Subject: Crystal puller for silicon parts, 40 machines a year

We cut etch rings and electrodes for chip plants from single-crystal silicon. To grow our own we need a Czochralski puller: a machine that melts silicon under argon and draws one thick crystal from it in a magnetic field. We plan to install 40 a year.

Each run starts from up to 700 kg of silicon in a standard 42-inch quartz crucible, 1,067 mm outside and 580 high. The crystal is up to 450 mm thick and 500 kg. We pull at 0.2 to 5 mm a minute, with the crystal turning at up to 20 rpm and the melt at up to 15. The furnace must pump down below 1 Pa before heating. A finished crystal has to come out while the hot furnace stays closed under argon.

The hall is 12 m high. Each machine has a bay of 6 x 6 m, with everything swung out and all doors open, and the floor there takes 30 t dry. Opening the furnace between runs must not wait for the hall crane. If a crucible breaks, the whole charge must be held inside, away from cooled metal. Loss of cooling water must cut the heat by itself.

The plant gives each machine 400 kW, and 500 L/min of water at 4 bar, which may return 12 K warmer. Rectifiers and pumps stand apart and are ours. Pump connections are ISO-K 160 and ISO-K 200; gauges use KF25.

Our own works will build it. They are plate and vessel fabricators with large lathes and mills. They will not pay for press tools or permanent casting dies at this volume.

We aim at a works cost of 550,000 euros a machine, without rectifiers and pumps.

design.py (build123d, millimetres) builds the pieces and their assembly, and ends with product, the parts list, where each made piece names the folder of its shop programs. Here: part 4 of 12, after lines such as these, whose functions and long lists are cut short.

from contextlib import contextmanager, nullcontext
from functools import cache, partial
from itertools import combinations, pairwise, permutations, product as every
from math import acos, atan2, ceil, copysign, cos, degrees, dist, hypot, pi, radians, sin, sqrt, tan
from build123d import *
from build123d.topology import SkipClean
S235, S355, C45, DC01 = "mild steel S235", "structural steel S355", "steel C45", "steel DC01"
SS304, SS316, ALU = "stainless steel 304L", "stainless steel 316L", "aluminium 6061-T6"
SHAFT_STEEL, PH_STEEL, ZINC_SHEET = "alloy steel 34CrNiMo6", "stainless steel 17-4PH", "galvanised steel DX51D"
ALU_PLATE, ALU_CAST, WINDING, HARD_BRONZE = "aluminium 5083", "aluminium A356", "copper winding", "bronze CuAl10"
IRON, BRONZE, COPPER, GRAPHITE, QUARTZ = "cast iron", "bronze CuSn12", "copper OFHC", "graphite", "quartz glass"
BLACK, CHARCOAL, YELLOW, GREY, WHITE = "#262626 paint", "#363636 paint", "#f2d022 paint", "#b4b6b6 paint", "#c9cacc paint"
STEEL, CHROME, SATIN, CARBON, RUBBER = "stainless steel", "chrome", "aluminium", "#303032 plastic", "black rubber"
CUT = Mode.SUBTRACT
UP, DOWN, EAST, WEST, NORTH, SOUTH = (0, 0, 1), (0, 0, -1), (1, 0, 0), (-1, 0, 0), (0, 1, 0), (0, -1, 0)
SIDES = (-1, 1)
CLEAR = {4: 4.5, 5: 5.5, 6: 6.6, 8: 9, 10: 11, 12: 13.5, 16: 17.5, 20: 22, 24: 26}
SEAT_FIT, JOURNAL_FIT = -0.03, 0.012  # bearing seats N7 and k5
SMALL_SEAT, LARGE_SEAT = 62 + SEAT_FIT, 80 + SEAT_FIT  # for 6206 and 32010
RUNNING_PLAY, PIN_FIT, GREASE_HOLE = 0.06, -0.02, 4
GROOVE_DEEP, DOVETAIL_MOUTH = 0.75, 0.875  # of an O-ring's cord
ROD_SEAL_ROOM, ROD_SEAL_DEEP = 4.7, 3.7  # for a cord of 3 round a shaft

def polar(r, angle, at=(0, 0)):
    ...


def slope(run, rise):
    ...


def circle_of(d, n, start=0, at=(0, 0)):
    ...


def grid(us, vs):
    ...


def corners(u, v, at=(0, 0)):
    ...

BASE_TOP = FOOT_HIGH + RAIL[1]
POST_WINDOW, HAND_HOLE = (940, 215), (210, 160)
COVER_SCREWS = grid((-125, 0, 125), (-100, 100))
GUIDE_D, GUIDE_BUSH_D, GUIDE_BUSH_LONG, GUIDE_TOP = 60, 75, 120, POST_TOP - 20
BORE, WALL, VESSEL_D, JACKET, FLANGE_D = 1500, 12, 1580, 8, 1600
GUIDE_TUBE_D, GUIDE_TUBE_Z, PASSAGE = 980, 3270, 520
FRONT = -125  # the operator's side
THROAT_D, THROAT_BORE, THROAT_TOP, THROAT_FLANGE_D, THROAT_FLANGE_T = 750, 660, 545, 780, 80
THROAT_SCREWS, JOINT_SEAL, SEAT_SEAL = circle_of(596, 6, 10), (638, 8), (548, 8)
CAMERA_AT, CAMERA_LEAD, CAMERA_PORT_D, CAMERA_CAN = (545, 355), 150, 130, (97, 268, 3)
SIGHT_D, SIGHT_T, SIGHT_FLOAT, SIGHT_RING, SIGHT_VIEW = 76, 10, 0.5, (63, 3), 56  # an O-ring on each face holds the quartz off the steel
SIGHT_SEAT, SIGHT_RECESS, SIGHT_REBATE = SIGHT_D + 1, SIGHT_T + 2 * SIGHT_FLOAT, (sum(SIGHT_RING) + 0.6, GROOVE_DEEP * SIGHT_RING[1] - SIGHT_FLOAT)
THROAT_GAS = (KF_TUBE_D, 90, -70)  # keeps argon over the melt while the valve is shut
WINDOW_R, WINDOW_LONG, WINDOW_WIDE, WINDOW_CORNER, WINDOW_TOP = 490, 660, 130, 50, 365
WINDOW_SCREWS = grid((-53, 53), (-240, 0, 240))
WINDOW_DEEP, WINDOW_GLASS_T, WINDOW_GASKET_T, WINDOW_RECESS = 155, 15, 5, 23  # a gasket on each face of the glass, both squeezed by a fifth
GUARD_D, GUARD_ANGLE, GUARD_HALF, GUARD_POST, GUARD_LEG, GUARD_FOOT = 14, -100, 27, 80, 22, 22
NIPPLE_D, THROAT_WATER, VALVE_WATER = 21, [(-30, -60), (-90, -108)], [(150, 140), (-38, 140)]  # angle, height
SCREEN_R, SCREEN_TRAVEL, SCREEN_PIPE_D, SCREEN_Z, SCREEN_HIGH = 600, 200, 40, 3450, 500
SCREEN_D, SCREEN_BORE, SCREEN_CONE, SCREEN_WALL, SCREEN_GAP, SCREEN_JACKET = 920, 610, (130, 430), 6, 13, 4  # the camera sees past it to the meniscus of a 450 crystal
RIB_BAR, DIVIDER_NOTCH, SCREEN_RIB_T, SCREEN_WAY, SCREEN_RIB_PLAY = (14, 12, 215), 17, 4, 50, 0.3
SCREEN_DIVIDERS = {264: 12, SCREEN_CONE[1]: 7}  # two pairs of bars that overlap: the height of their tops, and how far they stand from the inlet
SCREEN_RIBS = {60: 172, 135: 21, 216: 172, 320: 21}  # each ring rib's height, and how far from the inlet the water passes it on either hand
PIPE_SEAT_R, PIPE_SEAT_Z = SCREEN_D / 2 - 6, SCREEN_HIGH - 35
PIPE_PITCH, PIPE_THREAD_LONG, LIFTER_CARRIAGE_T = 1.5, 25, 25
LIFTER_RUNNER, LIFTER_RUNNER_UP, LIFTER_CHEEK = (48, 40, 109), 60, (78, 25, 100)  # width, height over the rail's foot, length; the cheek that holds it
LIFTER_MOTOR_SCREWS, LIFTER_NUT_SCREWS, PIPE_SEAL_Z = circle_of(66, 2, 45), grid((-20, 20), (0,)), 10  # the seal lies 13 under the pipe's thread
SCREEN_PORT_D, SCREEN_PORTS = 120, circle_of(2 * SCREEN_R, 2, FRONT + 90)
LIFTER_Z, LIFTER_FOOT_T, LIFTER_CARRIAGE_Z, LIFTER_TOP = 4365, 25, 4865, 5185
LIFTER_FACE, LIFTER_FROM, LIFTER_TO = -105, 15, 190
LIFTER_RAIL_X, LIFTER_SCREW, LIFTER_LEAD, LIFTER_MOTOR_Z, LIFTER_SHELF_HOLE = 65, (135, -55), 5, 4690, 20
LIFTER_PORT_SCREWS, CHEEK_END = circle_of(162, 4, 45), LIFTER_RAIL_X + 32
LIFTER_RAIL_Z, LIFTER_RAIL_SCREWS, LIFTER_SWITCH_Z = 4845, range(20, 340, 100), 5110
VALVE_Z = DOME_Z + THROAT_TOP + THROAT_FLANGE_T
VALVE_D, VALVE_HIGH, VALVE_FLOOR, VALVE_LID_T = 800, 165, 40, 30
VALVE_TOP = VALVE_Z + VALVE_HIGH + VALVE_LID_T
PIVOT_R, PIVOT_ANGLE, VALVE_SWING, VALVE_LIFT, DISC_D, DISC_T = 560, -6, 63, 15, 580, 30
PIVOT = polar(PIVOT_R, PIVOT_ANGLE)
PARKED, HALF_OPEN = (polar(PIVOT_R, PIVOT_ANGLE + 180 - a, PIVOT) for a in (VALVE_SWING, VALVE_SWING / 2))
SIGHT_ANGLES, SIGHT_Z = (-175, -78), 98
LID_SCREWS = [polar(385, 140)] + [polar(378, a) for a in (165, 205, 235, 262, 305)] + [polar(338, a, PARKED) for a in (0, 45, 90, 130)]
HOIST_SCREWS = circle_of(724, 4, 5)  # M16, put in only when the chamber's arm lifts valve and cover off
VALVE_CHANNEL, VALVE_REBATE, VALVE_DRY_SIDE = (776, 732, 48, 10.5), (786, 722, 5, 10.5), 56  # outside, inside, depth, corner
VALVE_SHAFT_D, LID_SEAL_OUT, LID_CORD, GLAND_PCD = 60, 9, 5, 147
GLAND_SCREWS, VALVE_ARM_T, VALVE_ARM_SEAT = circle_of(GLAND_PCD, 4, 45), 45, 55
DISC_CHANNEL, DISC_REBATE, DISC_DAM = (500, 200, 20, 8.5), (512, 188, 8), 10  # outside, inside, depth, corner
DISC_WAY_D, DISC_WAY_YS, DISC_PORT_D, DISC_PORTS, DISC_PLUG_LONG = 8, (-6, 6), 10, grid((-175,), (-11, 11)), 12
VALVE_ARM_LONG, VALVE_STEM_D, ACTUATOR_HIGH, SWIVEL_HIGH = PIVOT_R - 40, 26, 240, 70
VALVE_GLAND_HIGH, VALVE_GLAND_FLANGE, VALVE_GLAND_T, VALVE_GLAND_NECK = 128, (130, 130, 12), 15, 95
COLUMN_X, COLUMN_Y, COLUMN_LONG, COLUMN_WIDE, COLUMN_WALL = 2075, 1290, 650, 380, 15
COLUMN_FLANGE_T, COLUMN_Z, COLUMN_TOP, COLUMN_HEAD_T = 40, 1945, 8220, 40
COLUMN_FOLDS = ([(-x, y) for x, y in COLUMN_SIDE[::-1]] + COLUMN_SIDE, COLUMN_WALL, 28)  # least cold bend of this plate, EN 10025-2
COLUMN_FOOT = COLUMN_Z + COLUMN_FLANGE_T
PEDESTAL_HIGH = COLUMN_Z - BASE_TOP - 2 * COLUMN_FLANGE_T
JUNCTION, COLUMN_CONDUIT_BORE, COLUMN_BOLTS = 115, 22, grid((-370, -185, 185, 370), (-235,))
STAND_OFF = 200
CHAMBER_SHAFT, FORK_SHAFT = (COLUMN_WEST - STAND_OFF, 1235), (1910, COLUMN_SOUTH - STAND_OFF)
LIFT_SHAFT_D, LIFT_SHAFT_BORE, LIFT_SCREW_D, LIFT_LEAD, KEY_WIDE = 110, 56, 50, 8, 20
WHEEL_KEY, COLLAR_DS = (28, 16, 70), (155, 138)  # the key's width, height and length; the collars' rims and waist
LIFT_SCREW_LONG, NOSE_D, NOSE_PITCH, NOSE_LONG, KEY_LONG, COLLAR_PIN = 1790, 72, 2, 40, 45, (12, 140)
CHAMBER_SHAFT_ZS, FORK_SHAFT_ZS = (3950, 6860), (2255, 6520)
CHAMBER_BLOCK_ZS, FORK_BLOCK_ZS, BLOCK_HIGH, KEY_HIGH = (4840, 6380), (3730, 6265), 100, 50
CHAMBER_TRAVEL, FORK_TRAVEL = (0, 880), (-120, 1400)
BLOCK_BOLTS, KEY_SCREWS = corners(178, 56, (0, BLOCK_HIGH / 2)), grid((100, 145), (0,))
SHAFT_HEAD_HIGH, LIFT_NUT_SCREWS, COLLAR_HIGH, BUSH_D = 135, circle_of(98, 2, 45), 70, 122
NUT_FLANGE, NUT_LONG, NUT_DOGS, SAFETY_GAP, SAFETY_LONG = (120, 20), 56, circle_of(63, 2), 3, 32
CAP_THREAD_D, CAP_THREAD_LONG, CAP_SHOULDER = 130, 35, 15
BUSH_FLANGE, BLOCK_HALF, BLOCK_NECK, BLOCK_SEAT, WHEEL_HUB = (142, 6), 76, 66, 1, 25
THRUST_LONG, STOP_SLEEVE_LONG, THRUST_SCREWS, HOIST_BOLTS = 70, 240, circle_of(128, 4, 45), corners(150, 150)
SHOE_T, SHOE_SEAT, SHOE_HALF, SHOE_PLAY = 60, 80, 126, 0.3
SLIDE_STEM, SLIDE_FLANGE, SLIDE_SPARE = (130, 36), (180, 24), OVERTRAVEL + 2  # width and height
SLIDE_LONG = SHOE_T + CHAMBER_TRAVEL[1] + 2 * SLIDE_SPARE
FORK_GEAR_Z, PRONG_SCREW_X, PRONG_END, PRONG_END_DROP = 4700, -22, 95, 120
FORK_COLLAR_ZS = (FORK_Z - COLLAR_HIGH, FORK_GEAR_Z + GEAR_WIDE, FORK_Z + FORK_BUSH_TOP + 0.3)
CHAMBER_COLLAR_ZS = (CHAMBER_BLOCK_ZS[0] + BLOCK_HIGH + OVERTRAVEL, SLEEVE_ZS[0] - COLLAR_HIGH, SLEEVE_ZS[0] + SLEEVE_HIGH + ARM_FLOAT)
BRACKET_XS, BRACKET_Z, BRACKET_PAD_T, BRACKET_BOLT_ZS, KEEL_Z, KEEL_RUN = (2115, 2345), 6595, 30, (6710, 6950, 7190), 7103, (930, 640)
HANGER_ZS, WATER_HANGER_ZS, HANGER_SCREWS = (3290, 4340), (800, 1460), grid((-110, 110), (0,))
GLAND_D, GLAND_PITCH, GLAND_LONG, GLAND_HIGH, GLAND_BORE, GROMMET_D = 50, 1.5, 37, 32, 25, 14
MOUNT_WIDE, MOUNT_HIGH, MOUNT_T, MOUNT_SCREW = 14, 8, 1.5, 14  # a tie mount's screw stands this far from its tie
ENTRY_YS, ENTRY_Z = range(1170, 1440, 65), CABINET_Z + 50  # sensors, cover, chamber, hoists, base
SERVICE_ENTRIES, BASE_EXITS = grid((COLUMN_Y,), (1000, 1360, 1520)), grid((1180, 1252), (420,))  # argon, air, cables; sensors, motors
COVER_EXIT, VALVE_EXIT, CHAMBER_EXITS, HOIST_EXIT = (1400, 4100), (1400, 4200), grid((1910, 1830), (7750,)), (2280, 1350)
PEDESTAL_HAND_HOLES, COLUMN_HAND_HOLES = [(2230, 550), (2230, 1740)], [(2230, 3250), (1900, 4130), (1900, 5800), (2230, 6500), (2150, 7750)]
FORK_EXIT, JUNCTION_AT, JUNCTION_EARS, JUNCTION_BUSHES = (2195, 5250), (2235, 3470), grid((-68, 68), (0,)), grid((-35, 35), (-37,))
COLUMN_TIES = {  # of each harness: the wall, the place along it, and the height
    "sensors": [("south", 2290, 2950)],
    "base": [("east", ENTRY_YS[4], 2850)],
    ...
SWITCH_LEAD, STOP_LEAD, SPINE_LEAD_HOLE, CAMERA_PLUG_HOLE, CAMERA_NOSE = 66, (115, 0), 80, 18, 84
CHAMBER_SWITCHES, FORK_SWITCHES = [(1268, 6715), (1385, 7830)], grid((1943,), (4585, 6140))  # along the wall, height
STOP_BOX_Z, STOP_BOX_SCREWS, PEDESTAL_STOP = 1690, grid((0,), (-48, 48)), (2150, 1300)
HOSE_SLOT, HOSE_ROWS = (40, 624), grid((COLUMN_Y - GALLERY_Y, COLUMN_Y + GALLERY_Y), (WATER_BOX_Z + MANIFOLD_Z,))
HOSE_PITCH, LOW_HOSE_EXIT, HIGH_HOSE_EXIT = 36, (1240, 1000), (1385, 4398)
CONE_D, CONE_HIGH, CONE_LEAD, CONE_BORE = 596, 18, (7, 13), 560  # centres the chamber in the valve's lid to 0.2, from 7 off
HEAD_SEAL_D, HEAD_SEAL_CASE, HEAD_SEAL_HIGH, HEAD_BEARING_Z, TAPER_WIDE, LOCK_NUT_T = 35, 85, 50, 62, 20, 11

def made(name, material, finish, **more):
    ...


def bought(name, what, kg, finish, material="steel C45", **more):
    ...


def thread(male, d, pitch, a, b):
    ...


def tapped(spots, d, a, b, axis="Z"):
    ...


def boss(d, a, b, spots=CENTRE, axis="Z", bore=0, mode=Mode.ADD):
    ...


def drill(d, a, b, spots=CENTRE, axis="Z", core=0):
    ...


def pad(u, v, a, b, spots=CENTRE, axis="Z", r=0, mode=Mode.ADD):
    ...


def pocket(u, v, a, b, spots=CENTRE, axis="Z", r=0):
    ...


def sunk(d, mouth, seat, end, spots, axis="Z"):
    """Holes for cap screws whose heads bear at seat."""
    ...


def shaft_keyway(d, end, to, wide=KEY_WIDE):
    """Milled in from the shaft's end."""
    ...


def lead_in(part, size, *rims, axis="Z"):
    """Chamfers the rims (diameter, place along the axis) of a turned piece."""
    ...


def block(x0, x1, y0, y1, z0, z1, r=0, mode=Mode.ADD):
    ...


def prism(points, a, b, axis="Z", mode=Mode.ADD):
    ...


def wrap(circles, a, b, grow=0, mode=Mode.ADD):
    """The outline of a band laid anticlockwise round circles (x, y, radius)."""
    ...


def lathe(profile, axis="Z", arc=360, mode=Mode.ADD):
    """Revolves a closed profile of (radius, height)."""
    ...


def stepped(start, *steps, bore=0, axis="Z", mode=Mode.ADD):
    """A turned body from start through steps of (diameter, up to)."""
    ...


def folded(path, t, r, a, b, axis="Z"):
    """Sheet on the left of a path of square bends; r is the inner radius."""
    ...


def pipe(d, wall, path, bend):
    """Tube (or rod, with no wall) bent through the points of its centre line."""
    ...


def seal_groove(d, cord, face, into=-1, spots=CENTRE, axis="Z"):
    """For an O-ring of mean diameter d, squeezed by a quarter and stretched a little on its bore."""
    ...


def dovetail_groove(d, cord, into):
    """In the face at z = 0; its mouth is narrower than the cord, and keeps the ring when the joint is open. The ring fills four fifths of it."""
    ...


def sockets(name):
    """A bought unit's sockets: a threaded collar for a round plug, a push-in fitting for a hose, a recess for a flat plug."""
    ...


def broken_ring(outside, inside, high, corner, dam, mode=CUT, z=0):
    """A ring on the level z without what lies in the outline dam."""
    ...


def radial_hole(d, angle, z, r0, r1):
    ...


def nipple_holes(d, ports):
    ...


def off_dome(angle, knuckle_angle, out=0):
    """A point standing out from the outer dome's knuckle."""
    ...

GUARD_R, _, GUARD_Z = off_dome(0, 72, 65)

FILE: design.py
@made("Throat tube", SS316, STEEL)
def make_throat_tube():
    with BuildPart() as p:
        boss(THROAT_BORE + 2 * WALL, -250, 0, bore=THROAT_BORE)
        radial_hole(*THROAT_GAS, PASSAGE / 2, THROAT_D)
    return p.part


@made("Throat jacket", SS304, SATIN)
def make_throat_jacket():
    with BuildPart() as p:
        boss(THROAT_D, -228, 0, bore=THROAT_D - 2 * JACKET)
        nipple_holes(THROAT_D, THROAT_WATER)
        radial_hole(*THROAT_GAS, PASSAGE / 2, THROAT_D)
    return p.part


@made("Throat rib", SS304, SATIN)
def make_throat_rib():
    wide, thick, long = RIB_BAR
    with BuildPart() as p:
        block(0, wide, -thick / 2, thick / 2, -long, 0)
    return p.part


@made("Throat flange", SS316, SATIN)
def make_throat_flange():
    """The valve's screws stand between two rings, so that no gas passes them when the valve is shut."""
    with BuildPart() as p:
        boss(THROAT_FLANGE_D, 0, THROAT_FLANGE_T, bore=PASSAGE)
        for seal in (SEAT_SEAL, JOINT_SEAL):
            seal_groove(*seal, THROAT_FLANGE_T)
        drill(16, THROAT_FLANGE_T - 36, THROAT_FLANGE_T, THROAT_SCREWS)
    return p.part


@made("Screen port", SS316, STEEL)
def make_screen_port():
    with BuildPart() as p:
        stepped(-130, (SCREEN_PORT_D, -25), (180, 0), bore=90)
        seal_groove(105, 5, 0)
        drill(8, -25, 0, LIFTER_PORT_SCREWS)
    return p.part


CAMERA_SCREWS = circle_of(160, 4, 45)


@made("Camera port", SS316, STEEL)
def make_camera_port():
    with BuildPart() as p:
        stepped(-120, (CAMERA_PORT_D, -25), (200, 0))
        stepped(-120, (90, -25), (50, -SIGHT_RECESS), (SIGHT_SEAT, 0), mode=CUT)
        seal_groove(*SIGHT_RING, SIGHT_FLOAT - SIGHT_RECESS)
        drill(8, -25, 0, CAMERA_SCREWS)
    return p.part


@made("Sight glass", QUARTZ, "clear")
def make_sight_glass():
    with BuildPart() as p:
        boss(SIGHT_D, -SIGHT_T / 2, SIGHT_T / 2)
    return p.part


@made("Camera seat", SS304, STEEL)
def make_camera_seat():
    with BuildPart() as p:
        stepped(0, (200, 6), (193.8, 20), bore=SIGHT_VIEW)
        stepped(0, SIGHT_REBATE, mode=CUT)
        drill(CLEAR[8], 0, 20, CAMERA_SCREWS)
        drill(6, 4, 20, grid((-42, 42), (0,)))
    return p.part


@bought("Camera", "diameter camera 24 V 5 W with lens and filter, fed over its Ethernet socket, M12 X-coded", 0.9, "black plastic", ALU)
def make_camera():
    with BuildPart() as p:
        stepped(0, (100, 6), (60, 90))
        pad(60, 60, 90, 170, r=5)
        drill(CLEAR[6], 0, 6, grid((-42, 42), (0,)))
        pad(30, 30, -30, -CAMERA_NOSE, [(0, CAMERA_LEAD - 20)], "Y", 5)
        sockets("Camera")
    return p.part


@made("Camera can", SS304, STEEL)
def make_camera_can():
    r, top, wall = CAMERA_CAN
    with BuildPart() as p:
        lathe([(r, 0), (r + wall, 0), (r + wall, top + wall, 3 * wall), (0, top + wall), (0, top), (r, top, 2 * wall)])
        drill(CAMERA_PLUG_HOLE, 0, -r - wall, [(0, CAMERA_LEAD - 6)], "Y")
    return p.part


@made("Window neck", SS316, STEEL)
def make_window_neck():
    """Wide under the glass and cut back toward the axis, so that the operator sees the seed dip."""
    with BuildPart() as p:
        pad(WINDOW_WIDE, WINDOW_LONG, -WINDOW_DEEP, 0, r=WINDOW_CORNER)
        pocket(60, WINDOW_LONG - 70, -WINDOW_DEEP, 0, r=25)
        pocket(WINDOW_WIDE - 20, WINDOW_LONG - 20, -WINDOW_DEEP, -45, r=WINDOW_CORNER - 10)
        block(-WINDOW_WIDE, -25, -WINDOW_LONG, WINDOW_LONG, -WINDOW_DEEP, 25 - WINDOW_DEEP, mode=CUT)
        pocket(84.4, WINDOW_LONG - 45.6, -WINDOW_RECESS, 0, r=35)
        drill(8, -25, 0, WINDOW_SCREWS)
    return p.part


@made("Window gasket", "rubber FKM", RUBBER)
def make_window_gasket():
    with BuildPart() as p:
        pad(84, WINDOW_LONG - 46, 0, WINDOW_GASKET_T, r=35)
        pocket(66, WINDOW_LONG - 64, 0, WINDOW_GASKET_T, r=26)
    return p.part


@made("Window glass", QUARTZ, "clear")
def make_window_glass():
    with BuildPart() as p:
        pad(84, WINDOW_LONG - 46, -WINDOW_GLASS_T, 0, r=35)
    return p.part


@made("Window frame", SS304, STEEL)
def make_window_frame():
    with BuildPart() as p:
        pad(WINDOW_WIDE + 14, WINDOW_LONG + 14, 0, 15, r=3)
        pocket(60, WINDOW_LONG - 70, 0, 15, r=25)
        drill(CLEAR[8], 0, 15, WINDOW_SCREWS)
    return p.part


WINDOW_HOOD = (WINDOW_WIDE / 2 + 10, WINDOW_LONG / 2 + 10)
WINDOW_HOOD_FOLDS = ([(u * WINDOW_HOOD[0], v * WINDOW_HOOD[1]) for u, v in ((-1, -1), (1, -1), (1, 1), (-1, 1))], 3, 3)


@made("Window hood", SS304, CHARCOAL)
def make_window_hood():
    u, v = WINDOW_HOOD
    with BuildPart() as p:
        folded(*WINDOW_HOOD_FOLDS, -80, 60)
        prism([(u + 1, 15), (u + 1, 61), (-40, 61), (u - 20, 15)], -v - 1, v + 1, "Y", CUT)
    return p.part


GUARD_BOW = [(*polar(GUARD_R, a * GUARD_HALF), GUARD_Z) for a in (-1, -0.63, 0, 0.63, 1)]
GUARD_ROD = (GUARD_D, 0, [(*GUARD_BOW[0][:2], GUARD_Z - GUARD_POST), *GUARD_BOW, (*GUARD_BOW[-1][:2], GUARD_Z - GUARD_POST)], 28)
GUARD_LEG_END = (GUARD_R * cos(radians(GUARD_HALF - GUARD_LEG)) + GUARD_D / 2, 0, GUARD_Z)
GUARD_LEG_ROD = (GUARD_D, 0, [off_dome(0, GUARD_FOOT, -JACKET), off_dome(0, GUARD_FOOT, 55), (GUARD_R + 100, 0, GUARD_Z), GUARD_LEG_END], 35)


@made("Window guard", SS304, CHARCOAL)
def make_window_guard():
    with BuildPart() as p:
        pipe(*GUARD_ROD)
    return p.part


@made("Guard leg", SS304, CHARCOAL)
def make_guard_leg():
    with BuildPart() as p:
        pipe(*GUARD_LEG_ROD)
    return p.part


# --- Screen and lifters. A lifter is drawn about its port, +X outward.


def screen_cone(out, z):
    """A point that stands out from the screen's inner face."""
    return (SCREEN_BORE / 2 + out + z * SCREEN_CONE[0] / SCREEN_CONE[1], z)


def screen_notches():
    """Diameter and place of the gaps in the ring ribs: the way down, the dividers' seats, the ways up."""
    lean = slope(*SCREEN_CONE[::-1])
    for z, way in SCREEN_RIBS.items():
        r, up = screen_cone(SCREEN_WALL - SCREEN_RIB_PLAY, z + SCREEN_RIB_T)
        divider = next(angle for top, angle in SCREEN_DIVIDERS.items() if top > z)
        for d, angle in [(SCREEN_WAY, 0), *((d, s * a) for d, a in ((DIVIDER_NOTCH, divider), (SCREEN_WAY, way)) for s in SIDES)]:
            yield d, Rot(0, 0, angle) * Pos(r, 0, up) * Rot(0, 90 + lean, 0)


@made("Screen", SS316, STEEL)
def make_screen():
    """All the water runs down between dividers to the lip, round it both ways at 0.6 m/s, and to and fro between ring ribs up to the outlet."""
    top, wet = SCREEN_CONE[1], SCREEN_WALL + SCREEN_GAP
    with BuildPart() as p:
        tip, t = wet - SCREEN_RIB_PLAY, SCREEN_RIB_T
        ribs = [at for z in SCREEN_RIBS for at in ((SCREEN_WALL, z), (tip, z), (tip, z + t), (SCREEN_WALL, z + t))]
        cone = [screen_cone(*at) for at in ((0, top), (0, 0), (wet, 0), (wet, 15), (SCREEN_WALL, 15), *ribs, (SCREEN_WALL, top))]
        lathe([*cone, (SCREEN_D / 2, top), (SCREEN_D / 2, SCREEN_HIGH), (cone[0][0], SCREEN_HIGH)])
        for d, place in screen_notches():
            with Locations(place):
                Cylinder(d / 2, 2 * SCREEN_GAP, align=(Align.CENTER, Align.CENTER, Align.MIN), mode=CUT)
        for s in SIDES:
            drill(SCREEN_PIPE_D, s * PIPE_SEAT_R, s * SCREEN_D, [(0, PIPE_SEAT_Z)], "X")
            drill(30, s * cone[-1][0], s * SCREEN_D, [(0, PIPE_SEAT_Z)], "X")
            drill(11, top, PIPE_SEAT_Z, grid((s * (cone[-1][0] + SCREEN_GAP / 2),), (-7, 7)))
    return p.part


@made("Screen jacket", SS316, STEEL)
def make_screen_jacket():
    top, wet = SCREEN_CONE[1], SCREEN_WALL + SCREEN_GAP
    with BuildPart() as p:
        lathe([screen_cone(wet + out, z) for out, z in ((0, 0), (SCREEN_JACKET, 0), (SCREEN_JACKET, top), (0, top))])
    return p.part


PIPE_TOP = LIFTER_CARRIAGE_Z + LIFTER_CARRIAGE_T + PIPE_THREAD_LONG - 3
SCREEN_PIPE_HIGH = PIPE_TOP - SCREEN_Z - PIPE_SEAT_Z
SCREEN_PIPE = (SCREEN_PIPE_D, 5, [(PIPE_SEAT_R - SCREEN_R, 0, 0), (0, 0, 0), (0, 0, SCREEN_PIPE_HIGH)], 80)
SCREEN_PIPE_THREAD = thread(True, SCREEN_PIPE_D, PIPE_PITCH, (0, 0, SCREEN_PIPE_HIGH), (0, 0, SCREEN_PIPE_HIGH - PIPE_THREAD_LONG))


@bought("Lock nut", "lock nut KMK 8, M40 x 1.5, with locking insert", 0.11, STEEL, threads=[thread(False, SCREEN_PIPE_D, PIPE_PITCH, (0, 0, 0), (0, 0, LOCK_NUT_T))])
def make_lock_nut():
    with BuildPart() as p:
        lathe([(SCREEN_PIPE_D / 2, 0), (25, 0), (29, 2.3), (29, LOCK_NUT_T), (SCREEN_PIPE_D / 2, LOCK_NUT_T)])
        with BuildSketch():
            with PolarLocations(29, 4):
                Rectangle(5, 6)
        extrude(amount=LOCK_NUT_T, mode=CUT)
    return p.part


@made("Screen pipe", SS316, STEEL, threads=[SCREEN_PIPE_THREAD])
def make_screen_pipe():
    """It hangs in its carriage by a lock nut, so that the screen comes out for cleaning; the hose's union takes the rest of the thread."""
    with BuildPart() as p:
        pipe(*SCREEN_PIPE)
    return p.part


@made("Lifter foot", SS316, STEEL)
def make_lifter_foot():
    with BuildPart() as p:
        prism([(-80, LIFTER_FACE + 25, 30), (LIFTER_FROM, LIFTER_FACE), (LIFTER_TO - 15, LIFTER_FACE), (LIFTER_TO - 15, 0, 10), (70, 80, 20), (-80, 80, 30)], 0, LIFTER_FOOT_T)
        drill(90, 0, LIFTER_FOOT_T)
        drill(CLEAR[8], 0, LIFTER_FOOT_T, LIFTER_PORT_SCREWS)
        drill(10, LIFTER_FACE, LIFTER_FACE + 26, grid((35, 95, 155), (LIFTER_FOOT_T / 2,)), "Y")
    return p.part


LIFTER_STOP_Z = LIFTER_CARRIAGE_Z + LIFTER_CARRIAGE_T + SCREEN_TRAVEL
LIFTER_SHELF_SCREWS = grid((LIFTER_SCREW[0] - 11, LIFTER_SCREW[0] + 11), (10,))


@made("Lifter plate", ALU, CHARCOAL)
def make_lifter_plate():
    high = LIFTER_TOP - LIFTER_Z
    with BuildPart() as p:
        prism([(LIFTER_FROM, -20), (LIFTER_TO, -20), (LIFTER_TO, 110), (LIFTER_TO - 15, 110), (LIFTER_TO - 15, 0), (LIFTER_FROM, 0)], -20, high)
        drill(CLEAR[10], -20, 0, grid((35, 95, 155), (LIFTER_FOOT_T / 2,)), "Y")
        drill(6, -20, 0, [(LIFTER_RAIL_X, LIFTER_RAIL_Z - LIFTER_Z + z) for z in LIFTER_RAIL_SCREWS], "Y")
        drill(6, -20, 0, [(LIFTER_FROM + 12, LIFTER_SWITCH_Z - LIFTER_Z)], "Y")
        drill(CLEAR[8], -20, 0, [(x, z + v - LIFTER_Z) for z in (LIFTER_MOTOR_Z, LIFTER_STOP_Z) for x, v in LIFTER_SHELF_SCREWS], "Y")
    return p.part


@made("Screen bellows", SS316, "blackened steel")
def make_screen_bellows():
    with BuildPart() as p:
        boss(140, 0, LIFTER_CARRIAGE_Z - LIFTER_Z - LIFTER_FOOT_T, bore=100)
    return p.part


SMALL_WAY = "linear guide size 25, rail with one long block, static moments 850 Nm"
LIFTER_RUNNER_SCREWS = corners(35, 50)


def small_rail(play=0):
    half = [(11.5 + play, 0), (8 + play, 10), (11.5 + play, 14), (11.5 + play, 20 + play)]
    return half + [(-x, y) for x, y in half[::-1]]


@bought("Lifter rail", SMALL_WAY, 1.1, "blackened steel")
def make_lifter_rail():
    with BuildPart() as p:
        prism(small_rail(), 0, LIFTER_TOP - LIFTER_RAIL_Z)
        drill(7, 0, 20, grid((0,), LIFTER_RAIL_SCREWS), "Y")
        drill(11, 11, 20, grid((0,), LIFTER_RAIL_SCREWS), "Y")
    return p.part


@bought("Lifter runner", SMALL_WAY, 0.8, "blackened steel", threads=tapped(LIFTER_RUNNER_SCREWS, 6, LIFTER_RUNNER[1], LIFTER_RUNNER[1] - 12, "Y"))
def make_lifter_runner():
    wide, high, long = LIFTER_RUNNER
    with BuildPart() as p:
        block(-wide / 2, wide / 2, 6, high, -long / 2, long / 2)
        prism(small_rail(0.05), -long / 2, long / 2, mode=CUT)
        drill(6, high - 12, high, LIFTER_RUNNER_SCREWS, "Y")
    return p.part


@made("Lifter carriage", SS316, CHARCOAL)
def make_lifter_carriage():
    """The runner lies in a slot of the cheek, whose flanks take the 250 Nm of screen and vacuum off the four screws."""
    back, seat, (wide, thick, high) = LIFTER_FACE + 30, LIFTER_FACE + LIFTER_RUNNER[1], LIFTER_CHEEK
    with BuildPart() as p:
        prism([(-76, back, 60), (170, back), (170, -20, 10), (40, 70, 60), (-76, 70, 70)], 0, LIFTER_CARRIAGE_T)
        block(CHEEK_END - wide, CHEEK_END, back, back + thick, LIFTER_CARRIAGE_T, high)
        pocket(LIFTER_RUNNER[0] + 0.02, 2 * high, back, seat, [(LIFTER_RAIL_X, high / 2)], "Y")
        drill(SCREEN_PIPE_D + 0.2, 0, LIFTER_CARRIAGE_T)
        drill(SCREEN_PIPE_D + ROD_SEAL_ROOM, PIPE_SEAL_Z - 2, PIPE_SEAL_Z + 2)
        pocket(28, 68, 0, LIFTER_CARRIAGE_T, [(LIFTER_SCREW[0], back)], r=12)  # open to the back: the ball screw goes in sideways with its nut
        drill(6, 0, 19, [(LIFTER_SCREW[0] + u, LIFTER_SCREW[1] + v) for u, v in LIFTER_NUT_SCREWS])
        drill(CLEAR[6], seat, back + thick, [(LIFTER_RAIL_X + u, LIFTER_RUNNER_UP + v) for u, v in LIFTER_RUNNER_SCREWS], "Y")
    return p.part


@made("Lifter shelf", ALU, SATIN)
def make_lifter_shelf():
    with BuildPart() as p:
        block(LIFTER_SCREW[0] - 35, LIFTER_SCREW[0] + 35, LIFTER_FACE, LIFTER_SCREW[1] + 35, 0, 20)
        drill(LIFTER_SHELF_HOLE, 0, 20, [LIFTER_SCREW])
        sunk(6, 20, 10, 0, [(LIFTER_SCREW[0] + u, LIFTER_SCREW[1] + v) for u, v in LIFTER_MOTOR_SCREWS])
        drill(8, LIFTER_FACE, LIFTER_FACE + 20, LIFTER_SHELF_SCREWS, "Y")
    return p.part


SMALL_BALL_SET = "servo gear motor 200 W with brake, planetary 20:1, on a ball screw 16 x 5 with flanged nut and a bearing for 6 kN of thrust"


@bought("Lifter screw", SMALL_BALL_SET, 0.8, "blackened steel")
def make_lifter_screw():
    with BuildPart() as p:
        nut_z = LIFTER_CARRIAGE_Z - LIFTER_MOTOR_Z - 10
        stepped(-45, (26, -1), (16, nut_z - 10), (19, nut_z), (16, LIFTER_STOP_Z - LIFTER_MOTOR_Z + 18))
    return p.part


@bought("Lifter nut", SMALL_BALL_SET, 0.18, STEEL)
def make_lifter_nut():
    with BuildPart() as p:
        stepped(-10, (52, 0), (27.96, 24), bore=16.1)
        drill(CLEAR[6], -10, 0, LIFTER_NUT_SCREWS)
    return p.part


@bought("Lifter motor", SMALL_BALL_SET, 2.7, BLACK, threads=tapped(LIFTER_MOTOR_SCREWS, 6, 0, -18))
def make_lifter_motor():
    with BuildPart() as p:
        pad(60, 60, -200, 0, r=5)
        drill(6, -18, 0, LIFTER_MOTOR_SCREWS)
        drill(26.1, -45, 0)
        sockets("Lifter motor")
    return p.part


@bought("Lifter switch", "proximity switch M18 24 V, two-wire, on a bracket", 0.25, CHROME, SS304)
def make_lifter_switch():
    with BuildPart() as p:
        block(-45, 22, 0, 20, -14, 14)
        boss(18, -95, -45, [(10, 0)], "X")
        sunk(6, 20, 10, 0, [(12, 0)], "Y")
        sockets("Lifter switch")
    return p.part


# --- Isolation valve


def valve_outline(a, b):
    wrap([(0, 0, VALVE_D / 2), (*PARKED, 360), (*HALF_OPEN, 345)], a, b)
    wrap([(0, 0, 150), (*PIVOT, 95), (*PARKED, 150)], a, b)
    fillet([e for e in edges().filter_by(Axis.Z) if 96 < dist(PIVOT, (e.center().X, e.center().Y)) < 260], 25)


def valve_room(grow=0):
    """The outline of the room in which the disc swings."""
    with BuildPart(mode=Mode.PRIVATE) as room:
        wrap([(0, 0, 355), (*PARKED, 315), (*HALF_OPEN, 315)], 0, VALVE_HIGH, grow)
        wrap([(0, 0, 110), (*PIVOT, 55), (*PARKED, 110)], 0, VALVE_HIGH, grow)
        nooks = [e for e in room.edges().filter_by(Axis.Z) if 56 + grow < dist(PIVOT, (e.center().X, e.center().Y)) < 280]
        fillet(nooks, 40 - grow)
    return room.faces().sort_by(Axis.Z)[0]


VALVE_DAM_OUTLINE = [polar(VALVE_D, VALVE_DRY_SIDE + a) for a in (-90, 0, 90)]


@made("Valve body", SS316, "#4a4a4a paint")
def make_valve_body():
    with BuildPart() as p:
        valve_outline(0, VALVE_HIGH)
        extrude(Pos(0, 0, VALVE_FLOOR) * valve_room(), VALVE_HIGH, UP, mode=CUT)
        groove = valve_room(LID_SEAL_OUT + 0.9 * LID_CORD) - valve_room(LID_SEAL_OUT - 0.4 * LID_CORD)
        extrude(Pos(0, 0, VALVE_HIGH) * groove, GROOVE_DEEP * LID_CORD, DOWN, mode=CUT)
        drill(PASSAGE, 0, VALVE_FLOOR)
        sunk(16, VALVE_FLOOR, 22, 0, THROAT_SCREWS)
        drill(10, VALVE_HIGH - 26, VALVE_HIGH, LID_SCREWS)
        for ring in (VALVE_CHANNEL, VALVE_REBATE):
            broken_ring(*ring, VALVE_DAM_OUTLINE)
        nipple_holes(VALVE_D, VALVE_WATER)
        for angle, z in VALVE_WATER:
            radial_hole(12, angle, z, VALVE_D / 2 - 24, VALVE_D / 2)
            drill(14, 0, z + 8, [polar(VALVE_D / 2 - 24, angle)])
        for angle in SIGHT_ANGLES:
            radial_hole(80, angle, SIGHT_Z, 340, VALVE_D / 2)
    return p.part


@made("Valve strip", SS316, STEEL)
def make_valve_strip():
    """Closes the water channel of the valve body."""
    with BuildPart() as p:
        broken_ring(*VALVE_REBATE, VALVE_DAM_OUTLINE, Mode.ADD)
    return p.part


@bought("Lid seal", "O-ring 1110 x 5, FKM", 0.13, RUBBER, "rubber FKM")
def make_lid_seal():
    path = valve_room(LID_SEAL_OUT).outer_wire()
    with BuildPart() as p:
        with BuildSketch(Plane(path @ 0, z_dir=path % 0)):
            Circle(LID_CORD / 2)
        sweep(path=path)
    return p.part


@made("Valve lid", SS316, "#4a4a4a paint")
def make_valve_lid():
    with BuildPart() as p:
        valve_outline(-VALVE_LID_T, 0)
        drill(PASSAGE, -VALVE_LID_T, 0)
        drill(CONE_D, -CONE_HIGH - 1, 0)
        dovetail_groove(*JOINT_SEAL, -1)
        drill(CLEAR[10], -VALVE_LID_T, 0, LID_SCREWS)
        drill(18, -11, 0, LID_SCREWS)
        drill(16, -22, 0, HOIST_SCREWS)
        drill(VALVE_SHAFT_D + 0.5, -VALVE_LID_T, 0, [PIVOT])
        drill(10, -25, 0, circle_of(GLAND_PCD, 4, FRONT + 45, PIVOT))
        seal_groove(105, 5, 0, spots=[PIVOT])
    return p.part


@bought("Sight port", "weld-in viewport 63 with quartz window", 0.9, STEEL, SS304)
def make_sight_port():
    with BuildPart() as p:
        stepped(-18, (80, 0), (115, 14), axis="X")
        drill(80, 8, 14, axis="X")
        drill(63, -18, 0, axis="X")
    return p.part


DISC_DAM_OUTLINE = [(0, -DISC_DAM / 2), (0, DISC_DAM / 2), (-DISC_D / 2, DISC_DAM / 2), (-DISC_D / 2, -DISC_DAM / 2)]


@made("Valve disc", SS316, STEEL)
def make_valve_disc():
    """Water from the arm runs round it just inside the seal, and takes away the 3 kW that the melt radiates onto it."""
    with BuildPart() as p:
        boss(DISC_D, 0, DISC_T)
        dovetail_groove(*SEAT_SEAL, 1)
        broken_ring(*DISC_CHANNEL, DISC_DAM_OUTLINE, z=DISC_T - DISC_CHANNEL[2])
        drill(DISC_REBATE[0], DISC_T - DISC_REBATE[2], DISC_T, core=DISC_REBATE[1])
    return p.part


@made("Disc cover", SS316, STEEL)
def make_disc_cover():
    with BuildPart() as p:
        boss(DISC_REBATE[0] - 0.4, 0, DISC_REBATE[2], bore=DISC_REBATE[1] + 0.4)
        drill(DISC_PORT_D, 0, DISC_REBATE[2], DISC_PORTS)
    return p.part

@made("Valve arm", SS316, STEEL)
def make_valve_arm():
    """Two bores lead the water to the disc and back. It is welded to shaft and disc all round, so that no seal parts water from vacuum."""
    with BuildPart() as p:
        prism([(-42, -42, 40), (VALVE_ARM_LONG, -42, 8), (VALVE_ARM_LONG, 42, 8), (-42, 42, 40)], 0, VALVE_ARM_T)
        drill(VALVE_ARM_SEAT, 0, VALVE_ARM_T)
        drill(DISC_WAY_D, 0, VALVE_ARM_LONG, grid(DISC_WAY_YS, (VALVE_ARM_T / 2,)), "X")
        drill(DISC_PORT_D, 0, VALVE_ARM_T / 2 + 5, [(PIVOT_R + x, y) for x, y in DISC_PORTS])
    return p.part


@made("Arm plug", SS316, STEEL)
def make_arm_plug():
    with BuildPart() as p:
        boss(DISC_WAY_D, 0, DISC_PLUG_LONG, axis="X")
    return p.part


VALVE_ARM_Z = VALVE_Z + VALVE_FLOOR + VALVE_LIFT + DISC_T


VALVE_SHOULDER = VALVE_TOP + VALVE_GLAND_HIGH - VALVE_ARM_Z
VALVE_SHAFT_THREAD = thread(True, 30, 1.5, (0, 0, VALVE_SHOULDER + 10), (0, 0, VALVE_SHOULDER + 80))


@made("Valve shaft", SS316, CHROME, threads=[VALVE_SHAFT_THREAD])
def make_valve_shaft():
    """Its stem passes through the actuator to the water swivel."""
    shoulder, neck, top = VALVE_SHOULDER, VALVE_SHAFT_THREAD["to"][2], VALVE_SHOULDER + ACTUATOR_HIGH + VALVE_LIFT + 30
    with BuildPart() as p:
        stepped(0, (VALVE_ARM_SEAT + 0.08, VALVE_ARM_T), (VALVE_SHAFT_D - RUNNING_PLAY, shoulder), (30, neck), (VALVE_STEM_D, top))
        lead_in(p, 1, (VALVE_ARM_SEAT, 0), (VALVE_SHAFT_D, shoulder), (30, neck), (VALVE_STEM_D, top))
        drill(DISC_WAY_D, VALVE_ARM_T / 2 - 6, top, grid((0,), DISC_WAY_YS))
        drill(DISC_WAY_D - 1, 0, VALVE_ARM_SEAT, grid(DISC_WAY_YS, (VALVE_ARM_T / 2,)), "X")
    return p.part


@bought("Water swivel", "two-passage water swivel with clamp hub 26 and face seals, ports G3/8", 0.9, STEEL, SS304)
def make_water_swivel():
    with BuildPart() as p:
        boss(56, 0, SWIVEL_HIGH)
        drill(VALVE_STEM_D, 0, 25)
        drill(DISC_WAY_D, 25, 52, grid((0,), DISC_WAY_YS))
        for y in DISC_WAY_YS:
            drill(DISC_PORT_D, y, copysign(28, y), [(0, 48)], "Y")
    return p.part


@made("Valve gland", SS304, CHROME)
def make_valve_gland():
    """The shaft's seal lies in its foot; the bush over it runs in air."""
    (*square, r), top = VALVE_GLAND_FLANGE, VALVE_GLAND_HIGH
    with BuildPart() as p:
        pad(*square, 0, VALVE_GLAND_T, r=r)
        boss(VALVE_GLAND_NECK, 0, top)
        pad(*square, top - VALVE_GLAND_T, top, r=r)
        stepped(0, (VALVE_SHAFT_D + ROD_SEAL_ROOM, ROD_SEAL_DEEP), (VALVE_SHAFT_D + 0.2, top - GUIDE_BUSH_LONG), (GUIDE_BUSH_D, top), mode=CUT)
        drill(CLEAR[10], 0, top, GLAND_SCREWS)
    return p.part


ACTUATOR = "pneumatic lift and turn actuator with hollow rod, bore 100, stroke 15, end stops set to 63 degrees, clamp hub M30 x 1.5"


@bought("Valve actuator", ACTUATOR, 9, CHARCOAL, ALU, threads=tapped(GLAND_SCREWS, 10, 0, 24))
def make_valve_actuator():
    with BuildPart() as p:
        pad(140, 140, 0, ACTUATOR_HIGH, r=8)
        stepped(0, (60, 10), (100, 10 + 90 + VALVE_LIFT), (VALVE_STEM_D + 1, ACTUATOR_HIGH), mode=CUT)
        drill(10, 0, 24, GLAND_SCREWS)
        sockets("Valve actuator")
    return p.part


@bought("Valve piston", ACTUATOR, 1.5, SATIN, ALU)
def make_valve_piston():
    with BuildPart() as p:
        boss(99.9, 0, 90)
        stepped(0, (54.1, 70), (VALVE_STEM_D + 1, 90), mode=CUT)
    return p.part


@bought("Valve hub", ACTUATOR, 0.8, STEEL, threads=[thread(False, 30, 1.5, (0, 0, 0), (0, 0, 70))])
def make_valve_hub():
    with BuildPart() as p:
        boss(54, 0, 70, bore=30)
    return p.part


# --- Column


@made("Pedestal channel", S235, BLACK)
def make_pedestal_channel():
    wall = lambda spots: [(y - COLUMN_Y, z - BASE_TOP - COLUMN_FLANGE_T) for y, z in spots]
    with BuildPart() as p:
        folded(*COLUMN_FOLDS, 0, PEDESTAL_HIGH)
        drill(12, 0, COLUMN_LONG, wall([(COLUMN_Y + y, z) for y, _ in HANGER_SCREWS for z in WATER_HANGER_ZS]), "X")
        drill(GLAND_D, 0, COLUMN_LONG, wall(SERVICE_ENTRIES), "X")
        drill(GLAND_D, 0, -COLUMN_LONG, wall(BASE_EXITS), "X")
        pocket(*HOSE_SLOT, 0, COLUMN_LONG, wall(HOSE_ROWS), "X", 15)
        pocket(80, 362, 0, -COLUMN_LONG, wall([LOW_HOSE_EXIT]), "X", 20)
        for d, spots in ((6, STOP_BOX_SCREWS), (GROMMET_D, [STOP_LEAD])):
            drill(d, 0, -COLUMN_WIDE, [(PEDESTAL_STOP[0] + u - COLUMN_X, PEDESTAL_STOP[1] + v - BASE_TOP - COLUMN_FLANGE_T) for u, v in spots], "Y")
    return p.part


def back_plate(foot, high, hand_holes):
    """Through the hand holes the cables are drawn in and tied."""
    spots = [(x - COLUMN_X, z - foot) for x, z in hand_holes]
    block(-COLUMN_LONG / 2, COLUMN_LONG / 2, -COLUMN_WALL, 0, 0, high)
    pocket(*HAND_HOLE, -COLUMN_WALL, 0, spots, "Y", 40)
    drill(6, -COLUMN_WALL, 0, [(x + u, z + v) for x, z in spots for u, v in COVER_SCREWS], "Y")


@made("Pedestal back", S235, BLACK)
def make_pedestal_back():
    with BuildPart() as p:
        back_plate(BASE_TOP + COLUMN_FLANGE_T, PEDESTAL_HIGH, PEDESTAL_HAND_HOLES)
    return p.part


BLOCK_PAD = (224, BLOCK_HIGH + 20, 12)
WEST_PADS = [(CHAMBER_SHAFT[1] - COLUMN_Y, z + BLOCK_HIGH / 2 - COLUMN_FOOT) for z in CHAMBER_BLOCK_ZS]


def on_south(spots):
    return [(x - COLUMN_X, z - COLUMN_FOOT) for x, z in spots]


def on_side(spots):
    return [(y - COLUMN_Y, z - COLUMN_FOOT) for y, z in spots]


def column_plate():
    """The channel as it is cut and folded."""
    folded(*COLUMN_FOLDS, 0, COLUMN_TOP - COLUMN_FOOT)
    pocket(84, 226, 0, -COLUMN_LONG, on_side([HIGH_HOSE_EXIT]), "X", 20)
    pocket(140, 140, 0, -COLUMN_WIDE, on_south([(2205, 6500)]), "Y", 15)
    pocket(110, 115, 0, -COLUMN_WIDE, on_south([FORK_EXIT]), "Y", 15)


@made("Column channel", S235, BLACK)
def make_column_channel():
    (_, y), (x, _), (wide, high, r) = CHAMBER_SHAFT, FORK_SHAFT, BLOCK_PAD
    with BuildPart() as p:
        column_plate()
        for axis, wall, at, face, block_zs, switches in (("X", on_side, y, -COLUMN_LONG / 2, CHAMBER_BLOCK_ZS, CHAMBER_SWITCHES), ("Y", on_south, x, -COLUMN_WIDE / 2, FORK_BLOCK_ZS, FORK_SWITCHES)):
            pocket(wide, high, face - 1, face + BLOCK_SEAT, wall([(at, z + BLOCK_HIGH / 2) for z in block_zs]), axis, r)
            drill(16, 0, face, wall([(at + u, z + v) for z in block_zs for u, v in BLOCK_BOLTS]), axis)
            drill(6, 0, face, wall(switches), axis)
            drill(GROMMET_D, 0, face, wall([(u + SWITCH_LEAD, z) for u, z in switches]), axis)
        drill(16, 0, -COLUMN_WIDE, on_south(grid(BRACKET_XS, BRACKET_BOLT_ZS)), "Y")
        drill(12, 0, COLUMN_LONG, on_side([(COLUMN_Y + u, z) for u, _ in HANGER_SCREWS for z in HANGER_ZS]), "X")
        drill(GLAND_D, 0, COLUMN_LONG, on_side(grid(ENTRY_YS, (ENTRY_Z,))), "X")
        drill(GLAND_D, 0, -COLUMN_LONG, on_side([COVER_EXIT, VALVE_EXIT]), "X")
        drill(80, 0, -COLUMN_WIDE, on_south([(1845, 7750), JUNCTION_AT]), "Y")
        drill(6, 0, -COLUMN_WIDE, on_south([(JUNCTION_AT[0] + u, JUNCTION_AT[1]) for u, _ in JUNCTION_EARS]), "Y")
        drill(14, 0, -COLUMN_WIDE, on_south(grid(BRACKET_XS[1:], (4690, 4935, 5555, 5800, 6045, 6290))), "Y")
        for name, u, z in sum(COLUMN_TIES.values(), []):
            axis, wall = ("X", on_side) if name in ("east", "west") else ("Y", on_south)
            drill(6, 0, COLUMN_LONG if name == "east" else -COLUMN_LONG, wall([(u, z - MOUNT_SCREW)]), axis)
    return p.part


@made("Column back", S235, BLACK)
def make_column_back():
    with BuildPart() as p:
        back_plate(COLUMN_FOOT, COLUMN_TOP - COLUMN_FOOT, COLUMN_HAND_HOLES)
        drill(GLAND_D, -COLUMN_WALL, 0, on_south(CHAMBER_EXITS), "Y")
    return p.part


@made("Column flange", S355, BLACK)
def make_column_flange():
    """Two lie face to face, the clear holes of each over the tapped holes of the other."""
    with BuildPart() as p:
        pad(COLUMN_LONG + 150, COLUMN_WIDE + 160, 0, COLUMN_FLANGE_T, r=15)
        pocket(COLUMN_LONG - 150, COLUMN_WIDE - 150, 0, COLUMN_FLANGE_T, r=50)
        drill(CLEAR[20], 0, COLUMN_FLANGE_T, COLUMN_BOLTS)
        drill(20, 0, COLUMN_FLANGE_T, [(x, -y) for x, y in COLUMN_BOLTS])
    return p.part


@made("Column rib", S355, BLACK)
def make_column_rib():
    with BuildPart() as p:
        prism([(0, 0), (70, 0), (70, 15), (12, 220), (0, 220)], -7.5, 7.5, "Y")
    return p.part


@made("Column head", S355, CHARCOAL)
def make_column_head():
    shafts = [(x - COLUMN_X, y - COLUMN_Y) for x, y in (CHAMBER_SHAFT, FORK_SHAFT)]
    ((cx, cy), (fx, fy)), u, v, ear = shafts, COLUMN_LONG / 2 + 12, COLUMN_WIDE / 2 + 12, 120
    west_ear = [(-u, cy + ear, 20), (cx - ear, cy + ear, 10), (cx - ear, cy - ear, 10), (-u, cy - ear)]
    south_ear = [(fx - ear, -v - 20), (fx - ear, fy - ear, 10), (fx + ear, fy - ear, 10), (fx + ear, -v, 20)]
    with BuildPart() as p:
        prism([(u, -v, 20), (u, v, 20), (-u, v, 20), *west_ear, *south_ear], 0, COLUMN_HEAD_T)
        drill(70, 0, COLUMN_HEAD_T, shafts)
        drill(12, 0, COLUMN_HEAD_T, [(x + u, y + v) for x, y in shafts for u, v in THRUST_SCREWS])
        drill(CLEAR[12], 0, COLUMN_HEAD_T, [(x + u, y + v) for x, y in shafts for u, v in HOIST_BOLTS])
        drill(GLAND_D, 0, COLUMN_HEAD_T, [(HOIST_EXIT[0] - COLUMN_X, HOIST_EXIT[1] - COLUMN_Y)])
        drill(24, 0, COLUMN_HEAD_T, grid((-100, 100), (30,)))  # for eye bolts
    return p.part


@made("Head gusset", S355, BLACK)
def make_head_gusset():
    with BuildPart() as p:
        prism([(0, 0), (0, -300), (30, -300), (300, -40), (300, 0)], -6, 6, "Y")
    return p.part


@made("Column conduit", SS304, CHROME)
def make_column_conduit():
    with BuildPart() as p:
        stepped(0, (42, 1400), (28, 1555), bore=COLUMN_CONDUIT_BORE)
    return p.part


@made("Conduit lug", SS304, STEEL)
def make_conduit_lug():
    with BuildPart() as p:
        prism([(-38, -38, 10), (35, -38, 10), (35, 175), (15, 175), (-38, 30, 10)], 0, 20)
        drill(42.2, 0, 20)
    return p.part


@bought("Junction box", "junction box 115 x 115 x 75 with four M12 ports wired to one of 8 poles", 0.9, BLACK, ALU, threads=tapped(JUNCTION_BUSHES, 6, JUNCTION / 2, JUNCTION / 2 - 12))
def make_junction_box():
    with BuildPart() as p:
        pad(JUNCTION, JUNCTION, -75, 0, axis="Y", r=8)
        pad(JUNCTION + 40, 22, -4, 0, axis="Y", r=8)
        pocket(JUNCTION - 30, JUNCTION - 30, -70, -5, axis="Y", r=8)
        drill(8, -75, -72, corners(JUNCTION - 18, JUNCTION - 18), "Y")
        drill(CLEAR[6], -4, 0, JUNCTION_EARS, "Y")
        drill(6, JUNCTION / 2 - 12, JUNCTION / 2, JUNCTION_BUSHES)
        sockets("Junction box")
    return p.part


def screw_room(zs, travel):
    """How deep the lift screw dips into a raised shaft, with room to spare."""
    return zs[1] + travel[1] - COLUMN_TOP + LIFT_SCREW_LONG + 20


# --- Lift shafts; +X points to the column


def lift_shaft(part, zs, travel, keyway_z, collar_zs, shoe=0):
    """z counts from the underside of its head, which clamps a shoe of that thickness."""
    foot = zs[0] - zs[1]
    stepped(foot, (LIFT_SHAFT_D - RUNNING_PLAY, -shoe), *[(SHOE_SEAT - RUNNING_PLAY, -1)] * bool(shoe), (NOSE_D - 3, 5), (NOSE_D, NOSE_LONG))
    lead_in(part, 2, (LIFT_SHAFT_D, foot), (LIFT_SHAFT_D, -shoe))
    drill(LIFT_SHAFT_BORE, -screw_room(zs, travel), NOSE_LONG)
    shaft_keyway(LIFT_SHAFT_D, 0, keyway_z - zs[1], WHEEL_KEY[0])
    drill(COLLAR_PIN[0] + PIN_FIT, -LIFT_SHAFT_D, LIFT_SHAFT_D, [(0, z + COLLAR_HIGH / 2 - zs[1]) for z in collar_zs], "Y")


NOSE_THREAD = thread(True, NOSE_D, NOSE_PITCH, (0, 0, NOSE_LONG), (0, 0, 5))
HEAD_THREAD = thread(False, NOSE_D, NOSE_PITCH, (0, 0, 0), (0, 0, NOSE_LONG - 2))
CAP_SEAT_THREAD = thread(True, CAP_THREAD_D, NOSE_PITCH, (0, 0, SHAFT_HEAD_HIGH), (0, 0, SHAFT_HEAD_HIGH - CAP_THREAD_LONG - 4))
CAP_THREAD = thread(False, CAP_THREAD_D, NOSE_PITCH, (0, 0, -CAP_THREAD_LONG), (0, 0, 6))
CHAMBER_KEYWAY_Z, FORK_KEYWAY_Z = CHAMBER_BLOCK_ZS[1] - KEY_HIGH - CHAMBER_TRAVEL[1] - 20, FORK_GEAR_Z - WHEEL_HUB - WHEEL_KEY[0] / 2


@made("Chamber shaft", SHAFT_STEEL, CHROME, threads=[NOSE_THREAD])
def make_chamber_shaft():
    with BuildPart() as p:
        lift_shaft(p, CHAMBER_SHAFT_ZS, CHAMBER_TRAVEL, CHAMBER_KEYWAY_Z, CHAMBER_COLLAR_ZS, SHOE_T)
    return p.part


@made("Fork shaft", SHAFT_STEEL, CHROME, threads=[NOSE_THREAD])
def make_fork_shaft():
    with BuildPart() as p:
        lift_shaft(p, FORK_SHAFT_ZS, FORK_TRAVEL, FORK_KEYWAY_Z, FORK_COLLAR_ZS)
    return p.part


@made("Shaft head", C45, CHROME, threads=[HEAD_THREAD, CAP_SEAT_THREAD])
def make_shaft_head():
    with BuildPart() as p:
        boss(CAP_THREAD_D, 0, SHAFT_HEAD_HIGH)
        stepped(0, (NOSE_D, NOSE_LONG - 2), (75, SHAFT_HEAD_HIGH), mode=CUT)
        lead_in(p, 1.5, (CAP_THREAD_D, 0), (CAP_THREAD_D, SHAFT_HEAD_HIGH), (75, SHAFT_HEAD_HIGH))
        drill(8, SHAFT_HEAD_HIGH - 28, SHAFT_HEAD_HIGH, LIFT_NUT_SCREWS)
    return p.part


@made("Nut cap", C45, CHROME, threads=[CAP_THREAD])
def make_nut_cap():
    """The shaft hangs by this cap's shoulder on the nut's flange; the flange's screws only keep the nut from turning."""
    top = NUT_FLANGE[1] + CAP_SHOULDER
    with BuildPart() as p:
        boss(148, -CAP_THREAD_LONG, top)
        stepped(-CAP_THREAD_LONG, (CAP_THREAD_D, NUT_FLANGE[1]), (70, top), mode=CUT)
        lead_in(p, 1.5, (148, -CAP_THREAD_LONG), (148, top))
        drill(8, top - 8, top, circle_of(110, 2))  # for a pin spanner
    return p.part


def slide_section(play=0):
    """A tee on the column's wall."""
    (stem, low), (flange, thick) = SLIDE_STEM, SLIDE_FLANGE
    back, front = STAND_OFF - low + play, STAND_OFF - low - thick - play
    half = [(STAND_OFF, stem / 2 + play), (back, stem / 2 + play), (back, flange / 2 + play), (front, flange / 2 + play)]
    return half + [(x, -y) for x, y in half[::-1]]


@made("Head slide", S355, BLACK)
def make_head_slide():
    with BuildPart() as p:
        prism(slide_section(), 0, SLIDE_LONG)  # raised, the chamber's shaft stands 1260 over its upper block with 29 kN across it
    return p.part


SHOE_SIDE = [(-63, 63, 55), (25, 63, 20), (90, SHOE_HALF, 20), (STAND_OFF - 12, SHOE_HALF, 6)]
SHOE_OUTLINE = [(x, -y, r) for x, y, r in SHOE_SIDE] + SHOE_SIDE[::-1]


@made("Head shoe", HARD_BRONZE, BLACK)
def make_head_shoe():
    """Holds the head of the chamber's shaft in line with its screw; its slide is greased with the screw."""
    with BuildPart() as p:
        prism(SHOE_OUTLINE, -SHOE_T, 0)
        prism(slide_section(SHOE_PLAY), -SHOE_T, 0, mode=CUT)
        drill(SHOE_SEAT, -SHOE_T, 0)
    return p.part


LIFT_SET = "worm gear motor 380 V 2.2 kW, 2850 rpm, with brake, 40:1, on a lead screw Tr50x8 with bronze nut and safety nut"


@bought("Lift nut", LIFT_SET, 3.4, STEEL, BRONZE)
def make_lift_nut():
    """The safety nut runs unloaded under it, led by two pins, and catches it if its thread wears through."""
    with BuildPart() as p:
        stepped(-NUT_LONG, (74.94, 0), NUT_FLANGE, bore=LIFT_SCREW_D + 0.2)
        boss(8, -NUT_LONG - SAFETY_GAP, -NUT_LONG, NUT_DOGS)
        boss(74, -NUT_LONG - SAFETY_GAP - SAFETY_LONG, -NUT_LONG - SAFETY_GAP, bore=LIFT_SCREW_D + 0.2)
        sunk(8, NUT_FLANGE[1], 11, 0, LIFT_NUT_SCREWS)
    return p.part


@bought("Lift screw", LIFT_SET, 30, CHROME)
def make_lift_screw():
    with BuildPart() as p:
        z = -COLUMN_HEAD_T
        stepped(z - LIFT_SCREW_LONG, (LIFT_SCREW_D, z - 44), (LIFT_SCREW_D + JOURNAL_FIT, z - 24), (66, z - 4), (40, 185))
    return p.part


@made("Thrust housing", C45, CHROME)
def make_thrust_housing():
    with BuildPart() as p:
        stepped(-THRUST_LONG - 30, (66.1, -THRUST_LONG), (104, -18), (150, 0), bore=56)
        stepped(-48, (68, -44), (LARGE_SEAT, 0), mode=CUT)
        lead_in(p, 1, (66, -THRUST_LONG - 30), (80, 0), (150, -18))
        drill(CLEAR[12], -18, 0, THRUST_SCREWS)
    return p.part
